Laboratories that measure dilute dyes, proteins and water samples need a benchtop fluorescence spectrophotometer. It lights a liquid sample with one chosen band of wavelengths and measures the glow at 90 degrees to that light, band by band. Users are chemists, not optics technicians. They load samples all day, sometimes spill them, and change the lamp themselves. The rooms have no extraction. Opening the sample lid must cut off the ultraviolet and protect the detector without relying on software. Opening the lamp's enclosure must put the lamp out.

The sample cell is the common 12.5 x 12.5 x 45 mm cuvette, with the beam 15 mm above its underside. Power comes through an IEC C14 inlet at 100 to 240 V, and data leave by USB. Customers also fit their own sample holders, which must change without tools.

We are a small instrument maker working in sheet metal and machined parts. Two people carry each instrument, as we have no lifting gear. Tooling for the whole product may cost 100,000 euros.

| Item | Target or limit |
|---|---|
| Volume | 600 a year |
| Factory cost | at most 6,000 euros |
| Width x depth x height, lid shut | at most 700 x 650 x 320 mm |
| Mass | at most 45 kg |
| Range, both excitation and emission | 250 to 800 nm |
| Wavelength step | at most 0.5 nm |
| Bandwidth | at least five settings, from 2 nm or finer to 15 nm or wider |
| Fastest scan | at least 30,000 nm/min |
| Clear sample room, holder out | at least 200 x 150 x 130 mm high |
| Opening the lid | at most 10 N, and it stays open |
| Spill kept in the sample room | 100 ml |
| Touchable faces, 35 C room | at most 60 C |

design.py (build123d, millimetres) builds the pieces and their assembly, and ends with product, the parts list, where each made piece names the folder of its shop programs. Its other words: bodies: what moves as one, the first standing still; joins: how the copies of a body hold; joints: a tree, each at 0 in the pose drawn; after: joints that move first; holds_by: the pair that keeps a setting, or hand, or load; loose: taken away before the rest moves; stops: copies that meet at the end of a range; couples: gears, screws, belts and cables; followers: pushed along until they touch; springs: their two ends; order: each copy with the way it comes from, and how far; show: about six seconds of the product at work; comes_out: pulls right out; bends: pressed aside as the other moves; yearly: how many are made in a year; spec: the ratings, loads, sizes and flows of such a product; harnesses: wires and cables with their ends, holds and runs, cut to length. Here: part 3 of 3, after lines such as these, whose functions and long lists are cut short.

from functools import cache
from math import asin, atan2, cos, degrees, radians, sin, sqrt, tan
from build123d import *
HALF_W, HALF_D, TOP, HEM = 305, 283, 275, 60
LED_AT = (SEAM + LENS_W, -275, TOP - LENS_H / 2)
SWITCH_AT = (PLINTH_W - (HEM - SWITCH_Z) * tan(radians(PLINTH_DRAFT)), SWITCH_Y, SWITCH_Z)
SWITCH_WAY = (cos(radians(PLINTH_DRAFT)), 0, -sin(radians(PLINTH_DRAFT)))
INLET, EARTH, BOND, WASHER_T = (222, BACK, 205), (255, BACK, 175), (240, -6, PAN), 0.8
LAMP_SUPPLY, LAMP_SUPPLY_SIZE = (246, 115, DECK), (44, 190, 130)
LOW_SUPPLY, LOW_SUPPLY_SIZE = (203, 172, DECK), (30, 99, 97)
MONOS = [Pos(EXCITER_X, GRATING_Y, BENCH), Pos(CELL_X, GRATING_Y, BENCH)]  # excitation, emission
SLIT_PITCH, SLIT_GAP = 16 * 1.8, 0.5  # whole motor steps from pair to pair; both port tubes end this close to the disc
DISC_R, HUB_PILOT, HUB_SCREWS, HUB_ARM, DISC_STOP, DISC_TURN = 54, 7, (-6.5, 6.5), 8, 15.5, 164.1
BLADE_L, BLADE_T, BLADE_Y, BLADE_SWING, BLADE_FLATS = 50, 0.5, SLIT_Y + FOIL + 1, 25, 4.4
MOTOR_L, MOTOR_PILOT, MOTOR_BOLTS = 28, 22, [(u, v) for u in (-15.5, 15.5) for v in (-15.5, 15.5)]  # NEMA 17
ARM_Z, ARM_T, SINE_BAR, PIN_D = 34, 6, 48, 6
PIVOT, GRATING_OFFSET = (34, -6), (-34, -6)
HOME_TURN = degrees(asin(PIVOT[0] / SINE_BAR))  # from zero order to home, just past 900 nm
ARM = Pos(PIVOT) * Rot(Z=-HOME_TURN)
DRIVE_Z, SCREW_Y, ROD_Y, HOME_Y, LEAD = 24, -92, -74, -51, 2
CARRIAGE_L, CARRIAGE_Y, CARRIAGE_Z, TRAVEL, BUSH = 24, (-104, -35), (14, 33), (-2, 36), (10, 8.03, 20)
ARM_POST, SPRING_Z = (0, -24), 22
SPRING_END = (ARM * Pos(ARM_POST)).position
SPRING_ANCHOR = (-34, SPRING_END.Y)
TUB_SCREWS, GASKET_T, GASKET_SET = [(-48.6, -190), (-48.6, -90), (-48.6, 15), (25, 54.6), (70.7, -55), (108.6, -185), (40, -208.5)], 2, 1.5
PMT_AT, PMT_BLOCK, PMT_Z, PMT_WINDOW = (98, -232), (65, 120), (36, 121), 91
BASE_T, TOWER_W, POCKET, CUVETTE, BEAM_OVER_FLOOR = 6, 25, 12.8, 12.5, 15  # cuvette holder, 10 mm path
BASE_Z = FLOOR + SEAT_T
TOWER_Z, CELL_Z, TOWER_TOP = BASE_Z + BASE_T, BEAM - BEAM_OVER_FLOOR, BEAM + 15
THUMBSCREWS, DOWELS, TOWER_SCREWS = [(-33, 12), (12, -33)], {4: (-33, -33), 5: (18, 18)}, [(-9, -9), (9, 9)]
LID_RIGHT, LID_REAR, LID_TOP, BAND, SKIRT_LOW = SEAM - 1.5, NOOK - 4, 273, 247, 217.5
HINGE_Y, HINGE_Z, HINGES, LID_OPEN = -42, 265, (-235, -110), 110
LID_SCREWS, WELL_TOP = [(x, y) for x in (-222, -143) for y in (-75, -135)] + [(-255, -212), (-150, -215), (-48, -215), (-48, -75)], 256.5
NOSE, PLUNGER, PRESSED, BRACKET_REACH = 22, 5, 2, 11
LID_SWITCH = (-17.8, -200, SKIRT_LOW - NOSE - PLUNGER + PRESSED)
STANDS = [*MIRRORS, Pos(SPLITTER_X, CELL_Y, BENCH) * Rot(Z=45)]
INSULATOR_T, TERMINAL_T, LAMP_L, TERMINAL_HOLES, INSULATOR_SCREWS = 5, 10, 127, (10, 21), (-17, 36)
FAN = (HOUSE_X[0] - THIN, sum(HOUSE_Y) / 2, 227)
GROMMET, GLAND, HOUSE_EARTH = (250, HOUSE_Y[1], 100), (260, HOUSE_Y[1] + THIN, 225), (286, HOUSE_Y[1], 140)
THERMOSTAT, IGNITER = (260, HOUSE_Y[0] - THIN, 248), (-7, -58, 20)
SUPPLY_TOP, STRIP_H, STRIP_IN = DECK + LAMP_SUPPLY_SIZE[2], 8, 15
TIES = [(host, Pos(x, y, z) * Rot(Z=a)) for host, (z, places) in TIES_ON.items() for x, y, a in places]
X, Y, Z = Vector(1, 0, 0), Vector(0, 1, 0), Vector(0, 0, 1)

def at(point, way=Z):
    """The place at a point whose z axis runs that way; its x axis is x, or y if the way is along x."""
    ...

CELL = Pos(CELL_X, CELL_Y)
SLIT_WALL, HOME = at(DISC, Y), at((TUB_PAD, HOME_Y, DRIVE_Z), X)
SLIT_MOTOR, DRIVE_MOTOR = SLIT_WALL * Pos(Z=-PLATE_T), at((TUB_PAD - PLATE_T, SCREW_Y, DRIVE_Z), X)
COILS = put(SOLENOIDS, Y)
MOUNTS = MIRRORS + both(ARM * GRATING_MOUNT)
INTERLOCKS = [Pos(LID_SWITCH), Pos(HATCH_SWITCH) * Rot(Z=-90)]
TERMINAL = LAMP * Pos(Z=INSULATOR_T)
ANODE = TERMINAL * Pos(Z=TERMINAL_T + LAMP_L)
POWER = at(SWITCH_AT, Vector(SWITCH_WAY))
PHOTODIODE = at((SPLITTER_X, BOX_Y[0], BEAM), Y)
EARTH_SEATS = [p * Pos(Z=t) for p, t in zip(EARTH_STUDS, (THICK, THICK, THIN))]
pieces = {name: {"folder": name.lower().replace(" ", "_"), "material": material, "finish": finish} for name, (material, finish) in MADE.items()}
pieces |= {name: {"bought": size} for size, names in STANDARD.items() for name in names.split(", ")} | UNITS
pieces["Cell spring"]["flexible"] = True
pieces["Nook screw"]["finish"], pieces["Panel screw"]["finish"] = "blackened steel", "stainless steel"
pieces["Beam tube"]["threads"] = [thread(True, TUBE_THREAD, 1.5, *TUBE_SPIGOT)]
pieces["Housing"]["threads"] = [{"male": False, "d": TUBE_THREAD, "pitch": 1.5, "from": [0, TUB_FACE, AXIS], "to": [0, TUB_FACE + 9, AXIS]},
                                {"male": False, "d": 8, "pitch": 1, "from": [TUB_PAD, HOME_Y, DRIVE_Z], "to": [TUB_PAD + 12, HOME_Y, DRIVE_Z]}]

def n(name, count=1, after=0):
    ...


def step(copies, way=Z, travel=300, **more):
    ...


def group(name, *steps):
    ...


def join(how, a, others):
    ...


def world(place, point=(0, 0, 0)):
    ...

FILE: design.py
def monochromator(k):
    """Bodies, joins, joints, stops, couples, followers, springs and steps of one monochromator."""
    m, tag = MONOS[k], ("excitation", "emission")[k]
    own = lambda name, count=1: n(name, count, k * count)
    one = lambda name: own(name)[0]
    cell, turned = f"Mirror cell-{3 + k}", lambda t: HOME_TURN - degrees(asin((PIVOT[0] - t) / SINE_BAR))
    inner, outer, posts, coils, shafts, screws, stops = (own(name, 2) for name in ("Bearing inner ring", "Bearing outer ring", "Spring post", "Solenoid", "Solenoid shaft", "Blade screw", "Drive stop"))
    plated = lambda i, motor, shaft, way: group(f"{tag} {motor.lower()}", step(own(motor) + own(shaft)), step(n("Motor plate", 1, 2 * k + i), way), step(n("Motor screw", 4, 8 * k + 4 * i), way))
    # The screws that move with these bodies, and the spring posts, go in with thread lock
    bodies = {"screw": own("Lead screw"), "carriage": [one("Carriage"), one("Carriage bush"), one("Lead nut"), *own("Lead nut screw", 2)], "home": own("Home plunger"),
              "grating": [*map(one, ("Spindle", "Sine arm", "Arm pin", "Grating stand", "Grating", "Preload washer", "Spindle nut")), *inner, posts[1], *own("Grating screw", 2),
                          cell, *n("Mirror spring", 3, 6 + 3 * k), *n("Adjusting screw", 3, 6 + 3 * k)],
              "slits": [*map(one, ("Slit motor shaft", "Slit hub", "Slit disc", "Hub screw")), *own("Disc screw", 2)],
              "shutter": [shafts[0], one("Shutter blade"), screws[0]], "filter": [shafts[1], one("Filter arm"), one("Order filter"), screws[1]]}
    joint = lambda body, kind, place, axis, span: {"name": f"{tag} {body}", "type": kind, "on": "frame", "moves": f"{tag} {body}", "at": world(m * place), "axis": list(axis), "range": list(span)}
    inside = lambda copies, out: step(copies, path=[[0, out, 0], [0, 0, 140]])
    return {
        "bodies": {f"{tag} {name}": copies for name, copies in bodies.items()},
        "joins": join("press", one("Housing"), [*outer, *stops, one("Disc stop")]) + join("press", one("Sine arm"), [one("Spindle"), one("Arm pin")]) + join("press", one("Spindle"), inner[:1])
        + join("press", one("Carriage"), own("Carriage bush")) + join("glue", one("Housing"), own("Guide rod") + own("Port tube"))  # retaining compound
        + join("glue", cell, own("Grating")) + join("glue", one("Filter arm"), own("Order filter"))  # all optics lie on pads of elastic cement
        + join("glue", one("Housing cover"), own("Housing gasket")) + join("glue", one("Beam tube"), own("Light seal")),
        # The motor's detent holds the balanced slit disc on a whole step; each solenoid has its own stops and return spring
        "joints": [joint("screw", "hinge", DRIVE_MOTOR, -X, (t * 360 / LEAD for t in TRAVEL)), joint("carriage", "slide", Pos(0, ROD_Y, DRIVE_Z), X, TRAVEL),
                   joint("grating", "hinge", ARM * Pos(Z=ARM_Z), Z, map(turned, TRAVEL)), joint("home", "slide", HOME, X, (-1, 0)),
                   joint("slits", "hinge", SLIT_MOTOR, Y, (-DISC_TURN, DISC_TURN)), joint("shutter", "hinge", COILS[0], Y, (0, BLADE_SWING)), joint("filter", "hinge", COILS[1], Y, (0, BLADE_SWING))],
        "stops": [{"joint": f"{tag} carriage", "at": t, "between": [one("Carriage"), pin]} for t, pin in zip(TRAVEL, stops)]
        + [{"joint": f"{tag} slits", "at": a, "between": [one("Hub screw"), one("Disc stop")]} for a in (-DISC_TURN, DISC_TURN)],
        "couples": [{"follows": f"{tag} carriage", "drive": f"{tag} screw", "ratio": LEAD / 360, "between": [one("Lead nut"), one("Lead screw")]}],
        "followers": [{"joint": f"{tag} grating", "between": [one("Arm pin"), one("Carriage")], "toward": -1}, {"joint": f"{tag} home", "between": [one("Home plunger"), one("Carriage")], "toward": 1}],
        "springs": [{"copy": one("Arm spring"), "from": ["frame", world(m, (SPRING_ANCHOR[0] + 1.5, SPRING_END.Y, SPRING_Z))], "to": [f"{tag} grating", world(m, (SPRING_END.X - 1.5, SPRING_END.Y, SPRING_Z))]}],
        "order": [group(f"{tag} arm", step(own("Sine arm")), step([one("Spindle"), one("Arm pin"), posts[1]], -Z)), mirror_mount(2 + k, one("Grating"), one("Grating stand")),
                  group(f"{tag} disc", step(own("Slit hub")), step(own("Slit disc"), Y), step(own("Disc screw", 2), Y)),
                  group(f"{tag} carriage", step(own("Carriage")), step(own("Carriage bush"), X), step(own("Lead nut"), -X), step(own("Lead nut screw", 2), -X)),
                  group(f"{tag} filter", step(own("Filter arm")), step(own("Order filter"), Y)),
                  group(f"{tag} cover", step(own("Housing cover")), step(own("Housing gasket"), -Z)), plated(0, "Drive motor", "Lead screw", X), plated(1, "Slit motor", "Slit motor shaft", Y),
                  group(tag, step(own("Housing")), step(stops, -Z), step([posts[0], outer[0], inner[0]]), step(own("Disc stop"), -Y), step([f"@{tag} carriage"]),
                        step(own("Guide rod"), -X), step([f"@{tag} drive motor"], -X), step(own("Plate screw", 4)[:2], -X), step(own("Home switch") + own("Home plunger"), -X),
                        # While the spindle is pressed in, a tube through the empty lower seat backs the upper bearing's inner ring
                        step(own("Arm spring")), step([f"@{tag} arm"]), step([outer[1], inner[1]], -Z), step(own("Preload washer"), -Z), step(own("Spindle nut"), -Z),
                        step(own("Beam tube") + own("Port tube"), -Y), step([f"@{tag} slit motor"], -Y), step(own("Plate screw", 4)[2:], -Y), inside([f"@{tag} disc"], 20), step(own("Hub screw")),
                        step(coils + shafts, -Y), step(own("Solenoid screw", 4), -Y), inside(own("Shutter blade"), 8), inside([f"@{tag} filter"], 8), inside(screws, 10),
                        step([f"@{one('Grating')} mount"]), step(own("Grating screw", 2)), step(n("Collecting lens") if k else n("Blanking screw", 2), -Y), step(own("Light seal") + ["Light seal-5"][k:], -Y))]}


def mirror_mount(k, optic, stand):
    face = Plane(MOUNTS[k]).y_dir
    return group(f"{optic} mount", step(n("Mirror cell", 1, k)), step([optic], -face), step(n("Mirror spring", 3, 3 * k), face), step([stand], face), step(n("Adjusting screw", 3, 3 * k), face))


def interlock(k):
    return [step(n("Interlock switch", 1, k) + n("Interlock plunger", 1, k), -Z, 40), step(n("Interlock nut", 1, k + 1))]


# ---- Wiring

def end(copy, by, place, point=(0, 0, 0), out=Z, row=X, **more):
    """A wire end on a piece; point, out and row are in the frame of its place."""
    turned = lambda way: list(Vector(world(place, way)) - place.position)
    return {"on": copy, "by": by, "at": world(place, point), "out": turned(out), "row": turned(row), **more}


def socket(number):
    return {"board": "Board-1", "ref": f"J{number}", "keyed": "by its label and the length of its wires"}


def strip_end(lamp, side, by="ferrule", x=0):
    """On a supply's rear (1), middle (0) or front (-1) terminal strip."""
    copy, origin, (_, l, h) = ("Lamp supply-1", LAMP_SUPPLY, LAMP_SUPPLY_SIZE) if lamp else ("Low-voltage supply-1", LOW_SUPPLY, LOW_SUPPLY_SIZE)
    return end(copy, by, Pos(origin), (x, side * (l / 2 - STRIP_IN), h + STRIP_H), pitch=7)


def ties(bundle, *numbers):
    return {f"t{k}": {"tie": f"Tie mount-{k}", "at": world(TIES[k - 1][1], (0, 0, 4.6 + bundle / 2)), "along": list(Plane(TIES[k - 1][1]).y_dir)} for k in numbers}


def breakout(point, along):
    return {"at": list(point), "along": list(along)}


def pair(nets, a, first, b, colours, amps, size="AWG26", pins=(1, 2, 3, 4)):
    """Wires from pin first onward of end a to the pins of end b."""
    return [[net, f"{a}.{first + k}", f"{b}.{pin}", f"{size} {colour}", amps] for k, (net, colour, pin) in enumerate(zip(nets.split(), colours.split(), pins))]


def motor(copy, place):
    return end(copy, "JST PH 6", place, (0, 27, 4.5 - MOTOR_L), Y)


def coils(k, a, b):
    return pair(f"M{k}_1B M{k}_1A M{k}_2A M{k}_2B", a, 1, b, "black green red blue", 0.6, pins=(1, 4, 3, 6))


def switch_end(copy, place, by="solder"):
    return end(copy, by, place, (0, 0, -18), -Z, pitch=5)


def drive_ends(k):
    return {"drive": socket(2 + k), "motor": motor(f"Drive motor-{k}", MONOS[k - 1] * DRIVE_MOTOR), "home": switch_end(f"Home switch-{k}", MONOS[k - 1] * HOME)}


def drive_wires(k):
    return coils(k, "drive", "motor") + pair(f"HOME{k}_IN GND", "drive", 5, "home", "white black", 0.01)


def earth_end(k, out):
    return end(f"Stud-{5 + k}", "ring M4", EARTH_SEATS[k], (0, 0, WASHER_T), out, Z, after=f"Earth washer-{k + 1}")


MAINS = "0.75 mm2"
harnesses = [
    {"name": "Mains", "after": "Power switch nut-1",
     "ends": {"inlet": end("Mains inlet-1", "spade 4.8", at(INLET, Y), (0, 0, -24), -Z, pitch=8), "switch": end("Power switch-1", "spade 4.8", POWER, (0, 0, -28), -Z, pitch=8),
              "earth": earth_end(0, Y), "lamp": strip_end(True, 1), "low": strip_end(False, 1)},
     "holds": ties(4, 1, 2, 3, 4) | {"y": breakout((228, 215, 205), -Y)},
     "runs": [["inlet", 33, "y"], ["earth", 90, [245, 255, 215], "y"], ["y", 51, "lamp"], ["y", 100, [208, 190, 185], "low"],
              {"via": ["y", 90, [255, 185, 190], "t3", 95, "t4", 230, [268, 5, 140], [270, -2, 60], "t1", 75, "t2", 95, [232, -185, 38], "switch"], "cover": "sleeve"}],
     "wires": [["L", "inlet.1", "switch.1", f"{MAINS} brown", 3], ["L1", "switch.2", "lamp.1", f"{MAINS} black", 3], ["L1", "lamp.1", "low.1", f"{MAINS} black", 1],
               ["N", "inlet.3", "lamp.2", f"{MAINS} blue", 3], ["N", "lamp.2", "low.2", f"{MAINS} blue", 1],
               *(["PE", a, b, f"{MAINS} green-yellow"] for a, b in (("inlet.2", "earth.1"), ("earth.1", "lamp.3"), ("lamp.3", "low.3")))]},
    {"name": "Supply and excitation drive", "after": "Tie mount-9",
     "ends": {"power": socket(1), "enable": socket(8), "low": strip_end(False, -1), "lamp": strip_end(True, 0), **drive_ends(1)},
     "holds": ties(4.5, 9) | ties(3, 10) | ties(3.5, 13) | {"y": breakout((-175, 235, 150), Z)},
     "runs": [["power", 55, "y"], ["enable", 60, "y"], ["drive", 60, "y"], {"via": ["y", 140, [-150, 205, 212], "t9"], "cover": "braid"}, ["t9", 85, "t10", 140, [22, 128, 190], "motor"], ["t10", 170, [20, 155, 190], [19, 160, 115], "home"],
              {"via": ["t9", 220, "t13"], "cover": "braid"}, ["t13", 170, [195, 150, 190], "low"], ["t13", 190, [225, 135, 205], "lamp"]],
     "wires": pair("VIN GND", "power", 1, "low", "red black", 2.5, "AWG20") + pair("LAMP_ON GND", "enable", 1, "lamp", "yellow black", 0.01) + drive_wires(1)},
    {"name": "Emission drive", "after": "Tie mount-9", "ends": drive_ends(2), "holds": {"y": breakout((-172, 185, 135), Z - Y)},
     "runs": [["drive", 45, "y", 100, [-155, 140, 160], "motor"], ["y", 75, [-160, 162, 135], "home"]], "wires": drive_wires(2)},
    {"name": "Slits and shutters", "after": "Tie mount-9",
     "ends": {f"{name}{k}": e for k, m in enumerate(MONOS, 1) for name, e in (("board", socket(4 + k)), ("motor", motor(f"Slit motor-{k}", m * SLIT_MOTOR)),
              *((use, end(f"Solenoid-{2 * k - 1 + i}", "lead", m * COILS[i], (0, -6, -18), -Z, pitch=3)) for i, use in enumerate(("shutter", "filter"))))},
     "holds": ties(5, 5, 6) | ties(4, 7, 8) | {"y": breakout((-185, 115, 135), -Y), "y2": breakout((-45, -40, 84), X)},
     "runs": [["board1", 90, [-185, 150, 140], "y"], ["board2", 55, "y"], {"via": ["y", 90, "t5", 120, [-150, -15, 84], "t6", 80, "y2", 95, "t7", 85, [85, -28, 84], "t8"], "cover": "braid"},
              ["t6", 70, "shutter2"], ["y2", 45, "motor2"], ["y2", 80, [0, -35, 95], "filter2"], ["t7", 80, [90, -32, 98], "shutter1"], ["t8", 50, "motor1"], ["t8", 85, [175, -35, 95], "filter1"]],
     "wires": [w for k in (1, 2) for w in coils(k + 2, f"board{k}", f"motor{k}") + pair(f"+24V_LID SHUTTER{k}", f"board{k}", 5, f"shutter{k}", "orange grey", 0.1)
               + pair(f"+24V FILTER{k}", f"board{k}", 7, f"filter{k}", "red violet", 0.1)]},
    {"name": "Photomultiplier", "after": "Tie mount-9",
     "ends": {"board": socket(9), "signal": socket(11), "tube": end("Tube socket-1", "lead", MONOS[1] * Pos(*PMT_AT, PMT_Z[1]), (0, 15.5, 24), Y, pitch=1.5)},
     "holds": ties(6, 12) | {"y": breakout((-235, 135, 190), X - Y)},
     "runs": [["board", 135, [-268, 180, 150], "y"], ["signal", 125, [-258, 178, 150], "y"], ["y", 220, [-150, 55, 215], "t12", 120, "tube"]],
     "cables": [{"kind": "3x0.14 screened cable", "d": 4, "from": "board", "to": "tube", "cores": [[net, str(k), str(k), colour, 0.1] for k, (net, colour) in enumerate((("+5V", "red"), ("GND", "black"), ("GAIN", "white")), 1)]},
                {"kind": "2x0.08 screened cable", "d": 2.8, "from": "signal", "to": "tube", "cores": [["ANODE", "1", "4", "yellow", 0.001], ["GND", "2", "5", "black", 0.001]]}]},
    {"name": "Front", "after": "Ledge screw-2",
     "ends": {"board": socket(7), "signal": socket(10), "lid": switch_end("Interlock switch-1", INTERLOCKS[0], "spade 2.8"), "hatch": switch_end("Interlock switch-2", INTERLOCKS[1], "spade 2.8"),
              "heat": end("Thermostat-1", "spade 4.8", at(THERMOSTAT, -Y), (0, 0, 12), pitch=10), "fan": end("Fan-1", "JST PH 3", at(FAN, -X), (-22, 35, 25)),
              "led": end("Status LED-1", "JST ZH 4", at(LED_AT, -X), (0, 0, -5.6), -Z), "diode": end("Reference photodiode-1", "lead", PHOTODIODE, (0, 0, -20), -Z, pitch=1.5)},
     "holds": ties(5.5, 11, 14, 15, 16) | {"y": breakout((-205, 125, 180), X + Z), "y2": breakout((185, -208, 195), X)},
     "runs": [["board", 90, "y"], ["signal", 130, [-240, 165, 150], "y"], {"via": ["y", 140, [-140, 85, 213], "t11", 210, [50, 80, 215], "t14", 125, "t15", 85, "t16"], "cover": "braid"},
              ["t15", 95, "fan"], ["t16", 130, [130, -200, 195], "y2", 45, "hatch"], ["y2", 115, [245, -228, 235], "heat"], ["t16", 170, [40, -215, 185], [0, -215, 145], "lid"],
              ["t16", 180, [55, -250, 230], [25, -268, 258], "led"], ["t16", 150, [60, -225, 165], [28, -228, 150], "diode"]],
     "wires": pair("LED_R LED_G LED_B GND", "board", 1, "led", "red green blue black", 0.02, "AWG28") + pair("+24V_LID +24V", "board", 5, "lid", "orange red", 0.2)
     + pair("+24V GND TACHO", "board", 7, "fan", "red black blue", 0.1)
     # Hatch switch and thermostat lie in series in the lamp's enable line
     + [["HATCH", "board.10", "hatch.1", "AWG26 white", 0.01], ["COOL", "hatch.2", "heat.1", "AWG26 grey", 0.01], ["LAMP_ON", "heat.2", "board.11", "AWG26 yellow", 0.01]],
     "cables": [{"kind": "2x0.08 screened cable", "d": 2.8, "from": "signal", "to": "diode", "cores": [["GND", "2", "1", "black", 0.001], ["CATHODE", "3", "2", "white", 0.001]]}]},
    # The cathode stays near earth; the igniter's pulse goes to the anode, at the top, on a slack lead that the gland holds
    {"name": "Lamp lead cathode", "after": "House screw-4",
     "ends": {"supply": strip_end(True, -1, x=7), "lug": end("Lamp terminal-1", "ring M4", TERMINAL, (0, TERMINAL_HOLES[1], TERMINAL_T), X, Z, after="Lug screw-1")},
     "runs": [["supply", 190, [250, 0, 165], [250, -30, 100], *(world(Pos(GROMMET), Y * y) for y in (8, -8)), "lug"]], "wires": [["cathode", "supply.1", "lug.1", "1.5 mm2 silicone black", 7.5]]},
    {"name": "Lamp lead anode", "after": "Xenon lamp-1",
     "ends": {"igniter": end("Lamp supply-1", "lead", Pos(LAMP_SUPPLY) * Pos(Z=LAMP_SUPPLY_SIZE[2]), IGNITER), "lug": end("Xenon lamp-1", "ring M4", ANODE, out=X, row=Z, after="Anode nut-1", fitted_in_place=True)},
     "holds": {"gland": {"by": "Cable gland-1", "at": world(Pos(GLAND), Y * 7), "along": [0, -1, 0]}}, "runs": [["igniter", 140, [245, 25, 222], "gland", 90, [255, -95, 224], "lug"]],
     "cables": [{"kind": "1x1.5 fine-stranded silicone cable, 30 kV", "d": 5, "from": "igniter", "to": "lug", "cores": [["anode", "1", "1", "red", 7.5]]}]},
    {"name": "Lamp house earth", "after": "Earth washer-3", "ends": {"chassis": earth_end(1, X), "house": earth_end(2, Y)},
     "runs": [["house", 145, [286, -35, 100], [284, -8, 88], [262, -6, 45], "chassis"]], "wires": [["PE", "house.1", "chassis.1", f"{MAINS} green-yellow"]]}]

monos = [monochromator(k) for k in range(2)]
of_monos = lambda key: monos[0][key] + monos[1][key]
LID = ["Lid cap-1", "Lid skirt-1", "Port plug-1", "Lid seal-1", "Light seal-4", *n("Lid buffer", 2), *n("Lid screw", len(LID_SCREWS)), *n("Hinge leaf", 2), *n("Hinge leaf screw", 4)]
HOLDER = ["Holder base-1", "Cell pedestal-1", "Cell holder-1", *n("Tower screw", 2), *n("Cell spring", 2), *n("Leaf screw", 4)]
OPEN, UNDONE = {"lid": LID_OPEN}, 2700
LID_DRAG = [["Hinge leaf-1", "Hinge pin-1"]]
LID_GRIP, CELL_GRIP, LEAF_PAIRS = [-150, -274, BAND], world(CELL, (CUVETTE / 2, 0, CELL_Z + 39)), [[leaf, "Cuvette-1"] for leaf in n("Cell spring", 2)]


def act(name, joint, grip, place, by, *curve):
    return {"act": name, "joint": joint, "from": curve[0][0], "to": curve[-1][0], "grip": grip, "at": place, "hold": "Chassis-1", "by": by, "curve": list(curve), "source": "worked"}


product = {
    "name": "Benchtop fluorescence spectrophotometer",
    "yearly": 600,
    "pieces": pieces,
    # The hatch is screwed shut, so its switch's plunger stands pressed, with the frame
    "bodies": {"frame": ["Chassis-1"], "lid": LID, "lid plunger": n("Interlock plunger"), "button": n("Power button"), "holder": HOLDER, "cell": n("Cuvette"),
               "thumbscrew 1": n("Thumbscrew"), "thumbscrew 2": n("Thumbscrew", 1, 1), **monos[0]["bodies"], **monos[1]["bodies"]},
    "joins": of_monos("joins") + join("press", "Chassis-1", n("Stud", 6) + n("Post stud", 3) + n("Chassis nut", 8) + n("Inlet nut", 2)) + join("press", "Holder seat-1", ["Small dowel-1", "Large dowel-1"])
    + join("press", "Lamp house-1", n("Fan nut", 4) + n("Shield nut", 4) + ["Stud-7", "Thermostat nut-1"]) + join("press", "Lamp shield-1", n("Shield standoff", 4)) + join("press", "Liner back-1", n("Liner nut", 4))
    + join("press", "Compartment front-1", n("Panel insert", 3)) + join("press", "Front panel-1", n("Panel insert", 2, 3))  # set in hot
    + join("press", "Lid cap-1", n("Port plug")) + join("press", "Tube socket-1", n("Photomultiplier"))  # the tube's eleven pins plug into sprung contacts
    + join("weld", "Liner-1", ["Liner front-1", "Liner back-1"]) + join("weld", "Sill-1", ["Liner-1", "Liner front-1", "Liner back-1"]) + join("weld", "Lamp house-1", n("Lamp snout"))  # TIG, tight all round
    + [[a, b, "weld"] for a, b in (("Liner front-1", "Catch plate-1"), ("Lamp house-1", "Switch bracket-1"), ("Lamp shield-1", "Exhaust baffle-1"), ("Main cover-1", "Nook corner-1"))]  # spot welds
    + join("glue", "Liner-1", ["Window-2", "Light seal-3", "Holder seat-1"]) + join("glue", "Lid skirt-1", ["Lid seal-1", "Light seal-4", *n("Lid buffer", 2)]) + join("glue", "Hatch-1", n("Duct seal"))
    + join("glue", "Status lens-1", ["Front panel-1", "Status LED-1"])
    + [[a, b, "glue"] for a, b in (("Beam tube-2", "Collecting lens-1"), ("Mirror cell-1", "Collecting mirror-1"), ("Mirror cell-2", "Fold mirror-1"), ("Optic stand-3", "Beam splitter-1"),
                                   ("Liner back-1", "Window-1"), ("Sill-1", "Sill seal-1"), ("Transfer box-1", "Box lining-1"), ("Housing-1", "Light seal-5"))]
    + [[mount, host, "glue"] for mount, (host, _) in zip(n("Tie mount", len(TIES)), TIES)],
    "joints": [{"name": "lid", "type": "hinge", "on": "frame", "moves": "lid", "at": [HINGES[0], HINGE_Y, HINGE_Z], "axis": [-1, 0, 0], "range": [0, LID_OPEN], "holds_by": "hand"},  # its weight keeps it shut, and open past centre
               {"name": "lid switch", "type": "slide", "on": "frame", "moves": "lid plunger", "at": list(LID_SWITCH), "axis": [0, 0, 1], "range": [0, PRESSED]},
               {"name": "power", "type": "slide", "on": "frame", "moves": "button", "at": list(SWITCH_AT), "axis": list(-Vector(SWITCH_WAY)), "range": [0, 3]},
               *({"name": f"thumbscrew {k + 1}", "type": "screw", "on": "frame", "moves": f"thumbscrew {k + 1}", "at": world(CELL, (*p, TOWER_Z)), "axis": [0, 0, 1], "pitch": 0.8, "range": [0, UNDONE], "comes_out": True, "after": OPEN} for k, p in enumerate(THUMBSCREWS)),
               {"name": "holder", "type": "slide", "on": "frame", "moves": "holder", "at": world(CELL, (0, 0, BASE_Z)), "axis": [0, 0, 1], "range": [0, BASE_T], "comes_out": True, "after": {**OPEN, "thumbscrew 1": UNDONE, "thumbscrew 2": UNDONE}},
               {"name": "cell", "type": "slide", "on": "holder", "moves": "cell", "at": world(CELL, (0, 0, CELL_Z)), "axis": [0, 0, 1], "range": [0, 35], "loose": True, "after": OPEN},
               *of_monos("joints")],
    "stops": [{"joint": "lid", "at": 0, "between": ["Lid buffer-1", "Catch plate-1"]}, {"joint": "lid", "at": LID_OPEN, "between": ["Hinge leaf-1", "Hinge stop-1"]},
              {"joint": "cell", "at": 0, "between": ["Cuvette-1", "Cell pedestal-1"]}, {"joint": "holder", "at": 0, "between": ["Holder base-1", "Holder seat-1"]}, *of_monos("stops")],
    "couples": of_monos("couples"),
    "followers": [{"joint": "lid switch", "between": ["Interlock plunger-1", "Lid skirt-1"], "toward": 1}, *of_monos("followers")],
    "springs": of_monos("springs"),
    "bends": LEAF_PAIRS,
    "order": [
        group("chassis", step(n("Chassis")), step([*n("Stud", 4), "Stud-6", *n("Post stud", 3)], -Z), step(["Stud-5"], Y), step(n("Chassis nut", 4)), step(n("Chassis nut", 4, 4) + n("Inlet nut", 2), -Y)),
        step(n("Plinth")), step(["@chassis"]), step(n("Foot", 4), -Z), step(n("Foot washer", 4), -Z), step(n("Foot screw", 4), -Z),
        step([*n("Bench post", 3), "Lamp supply-1", "Low-voltage supply-1"]), step(n("Stud nut", 4)), step(n("Tie mount", 4)),
        step(n("Mains inlet"), Y), step(n("Inlet screw", 2), Y), step(n("Earth washer"), -Y), step(["Stud nut-5"], -Y),
        step(n("Power switch") + n("Power button"), SWITCH_WAY), step(n("Power switch nut"), path=[list(Vector(SWITCH_WAY) * -30), [0, 0, 100]]),
        *of_monos("order"),
        group("detector", step(n("Tube socket")), step(n("Photomultiplier"), -Z), step(n("Detector housing"), -Z), step(n("Socket screw", 2)), step(n("Detector seal"), Y)),
        group("lamp base", step(n("Lamp insulator")), step(n("Lamp terminal")), step(n("Terminal screw"), -Z)),
        group("bench", step(n("Bench")), step(n("Tie mount", 4, 4)), step(["@excitation", "@emission"]), step(n("Housing screw", 6)), step(n("Gasket spacer", 2 * len(TUB_SCREWS))),
              step(["@excitation cover", "@emission cover"]), step(n("Housing cover screw", 2 * len(TUB_SCREWS))), step(["@detector"], -Y), step(n("Detector screw", 2), -Y)),
        step(["@bench"]), step(n("Bench screw", 3)), step(n("Board spacer", 4)), step(n("Board"), path=[[0, -3, 0], [0, 0, 300]]), step(n("Board screw", 4)), step(n("Tie mount", 6, 8)),
        mirror_mount(0, "Collecting mirror-1", "Optic stand-1"), mirror_mount(1, "Fold mirror-1", "Optic stand-2"), group("splitter", step(["Optic stand-3"]), step(n("Beam splitter"), X - Y)),
        step(["@Collecting mirror-1 mount", "@Fold mirror-1 mount", "@splitter", "@lamp base"]),
        *(step(n("Stand screw", 2, 2 * k), path=[[0, 0, 10], list(Plane(s).y_dir * -15), [0, 0, 200]]) for k, s in enumerate(STANDS)), step(n("Insulator screw", 2)),
        group("box", step(n("Transfer box")), step(n("Box lining"), -Z), step(n("Reference photodiode"), -Y), step(n("Photodiode nut"), path=[[0, 20, 0], [0, 0, -120]])),
        step(["@box"], path=[[0, -2, 0], [0, 0, 300]]), step(n("Box screw", 3)),

        group("lamp house", step(n("Lamp house")), step(n("Lamp snout"), Y), step(n("Switch bracket"), -Y), step(["Stud-7"], -Y, 20), step(n("Fan nut", 4), X), step(n("Shield nut", 4), -X, 12),
              step(n("Thermostat nut"), Y, 20), step(n("Grommet") + n("Cable gland"), Y), step(n("Thermostat") + n("Gland nut"), -Y, 20), step(n("Fan"), -X), step(n("Fan screw", 4), -X), *interlock(1)),
        step(["@lamp house"], path=[[0, -1.5, 0], [0, 0, 300]]), step(n("House screw", 4)), step(n("Lug screw")), step(n("Xenon lamp")), step(n("Anode nut")),
        step(["Earth washer-2"]), step(["Earth washer-3"], Y, 20), step(["Stud nut-6"]), step(["Stud nut-7"], Y, 20),
        group("liner", step(n("Liner")), step(n("Liner front"), -Y), step(n("Liner back"), Y), step(n("Sill")), step(n("Catch plate"), -Y), step(n("Liner nut", 4), -Y, 12), step(n("Sill seal")),
              step(n("Window"), Y), step(["Window-2", "Light seal-3"], X), step(n("Interlock nut"), -Z, 20), *interlock(0)),
        group("seat", step(n("Holder seat")), step(["Small dowel-1", "Large dowel-1"])),
        step(n("Tie mount", 2, 14)), step(["@liner"], path=[[-1.2, -1.2, 0], [0, 0, 300]]), step(n("Sealing washer", 4)), step(n("Liner screw", 4)), step(["@seat"]), step(n("Seat screw", 2)),
        group("holder", step(n("Holder base")), step(n("Cell pedestal")), step(n("Cell holder")), step(n("Tower screw", 2), -Z), step(n("Cell spring"), -X), step(n("Leaf screw", 2), -X), step(["Cell spring-2"], -Y), step(n("Leaf screw", 2, 2), -Y)),
        step(["@holder"]), step(n("Thumbscrew", 2)), step(n("Cuvette")), step(["Stay-1"], path=[[0, 25, 0], [0, 0, 300]]), step(["Stay-2"]), step(n("Stay screw", 4)),
        group("shield", step(n("Lamp shield")), step(n("Shield standoff", 4), -X), step(n("Exhaust baffle"), -X)), step(["@shield"], X), step(n("Shield screw", 4), X),
        group("compartment front", step(n("Compartment front")), step(n("Panel insert", 3), -Z)),
        group("front panel", step(n("Front panel")), step(n("Panel insert", 2, 3), -Z), step(n("Status lens")), step(n("Status LED"), X, 15)),
        step(["@compartment front"], -X - Y), step(["@front panel"], -Y), step(n("Panel screw", 5), -Z), step(n("Ledge screw", 2)),
        group("lid", step(n("Lid skirt")), step(n("Hinge leaf", 2)), step(n("Hinge leaf screw", 4), -Z), step(n("Hinge post", 2), Y), step(n("Hinge stop", 2), -X, 12), step(n("Hinge pin", 2), -X, 12),
              step(n("Hinge clip", 2), -Y, 12), step(["Light seal-4"]), step(n("Lid cap")), step(n("Lid screw", len(LID_SCREWS)), -Z), step(n("Lid seal") + n("Lid buffer", 2), -Z), step(n("Port plug"))),
        step(["@lid"]), step(n("Hinge post screw", 4), Y, 40),
        group("cover", step(n("Main cover")), step(n("Nook corner"), -Z), step(n("Keyhole plug", 2), X)),
        step(["@cover"]), step(n("Nook screw"), -Y), step(n("Earth washer", 4, 3), Y), step(n("Cover screw", 4), Y),
        group("hatch", step(n("Hatch")), step(n("Duct seal"), -X)), step(["@hatch"], path=[[7, 0, 0], [0, 0, 300]]),
        step(n("Earth washer", 4, 7), X), step(n("Cover screw", 2, 4) + n("Hatch screw", 2), X)],
    "harnesses": harnesses,
    "spec": {"size": [2 * HALF_W, None, TOP], "grams": 38400, "volts": 230, "watts": 300, "range_c": [15, 35],
             "mates": [["Cell holder-1", "cuvette holder"], ["Cuvette-1", "cuvette"]], "wetted": ["Cuvette-1"], "meets": ["water", "ethanol"],
             "work": [{"drive": f"{tag} screw", "by": "motor", "out": f"{tag} carriage", "travel": TRAVEL[1] - TRAVEL[0], "newtons": 7, "rated": 120} for tag in ("excitation", "emission")],
             "acts": [act("switch on", "power", "Power button-1", world(POWER, (0, 0, 11)), ["the bought switch's spring and latch"], [0, 3], [2.5, 6], [3, 7]),
                      act("open lid", "lid", "Lid cap-1", LID_GRIP, LID_DRAG, [0, 1], [1, 3.5], [45, 2.6], [90, 0.2], [LID_OPEN, -1]),
                      act("insert cell", "cell", "Cuvette-1", CELL_GRIP, LEAF_PAIRS, [35, 0], [8, 0], [6.5, 1.3], [4, 1], [0, 1]),
                      act("close lid", "lid", "Lid cap-1", [-150, -265, 269.8], LID_DRAG, [LID_OPEN, 1], [90, -0.2], [45, -2.6], [1, -3.5], [0, -1]),
                      act("take cell out", "cell", "Cuvette-1", CELL_GRIP, LEAF_PAIRS, [0, 1.1], [4, 1.1], [7, 0.1], [35, 0.1]),
                      act("undo holder screw", "thumbscrew 1", "Thumbscrew-1", world(CELL, (THUMBSCREWS[0][0] - 10, THUMBSCREWS[0][1], TOWER_Z + 9.5)), [["Thumbscrew-1", "Holder base-1"]], [0, 200], [20, 10], [UNDONE, 5]),
                      act("lift holder", "holder", "Cell pedestal-1", world(CELL, (TOWER_W / 2, 0, CELL_Z - 5)), [["Holder base-1", "Large dowel-1"]], [0, 2], [BASE_T, 1.7])]},
    "show": [{"move": {"lid": LID_OPEN}, "seconds": 1.2}, {"move": {"cell": 35}, "seconds": 0.6}, {"move": {"cell": 0}, "seconds": 0.6}, {"move": {"lid": 0}, "seconds": 1.2},
             {"light": True, "seconds": 0.4}, {"move": {"excitation screw": 3800, "emission screw": 3600, "excitation shutter": BLADE_SWING, "emission shutter": BLADE_SWING, "excitation slits": -SLIT_PITCH, "emission slits": -SLIT_PITCH}, "seconds": 0.8},
             {"move": {"emission screw": 600, "emission filter": BLADE_SWING}, "seconds": 1.4, "steady": True}],
}
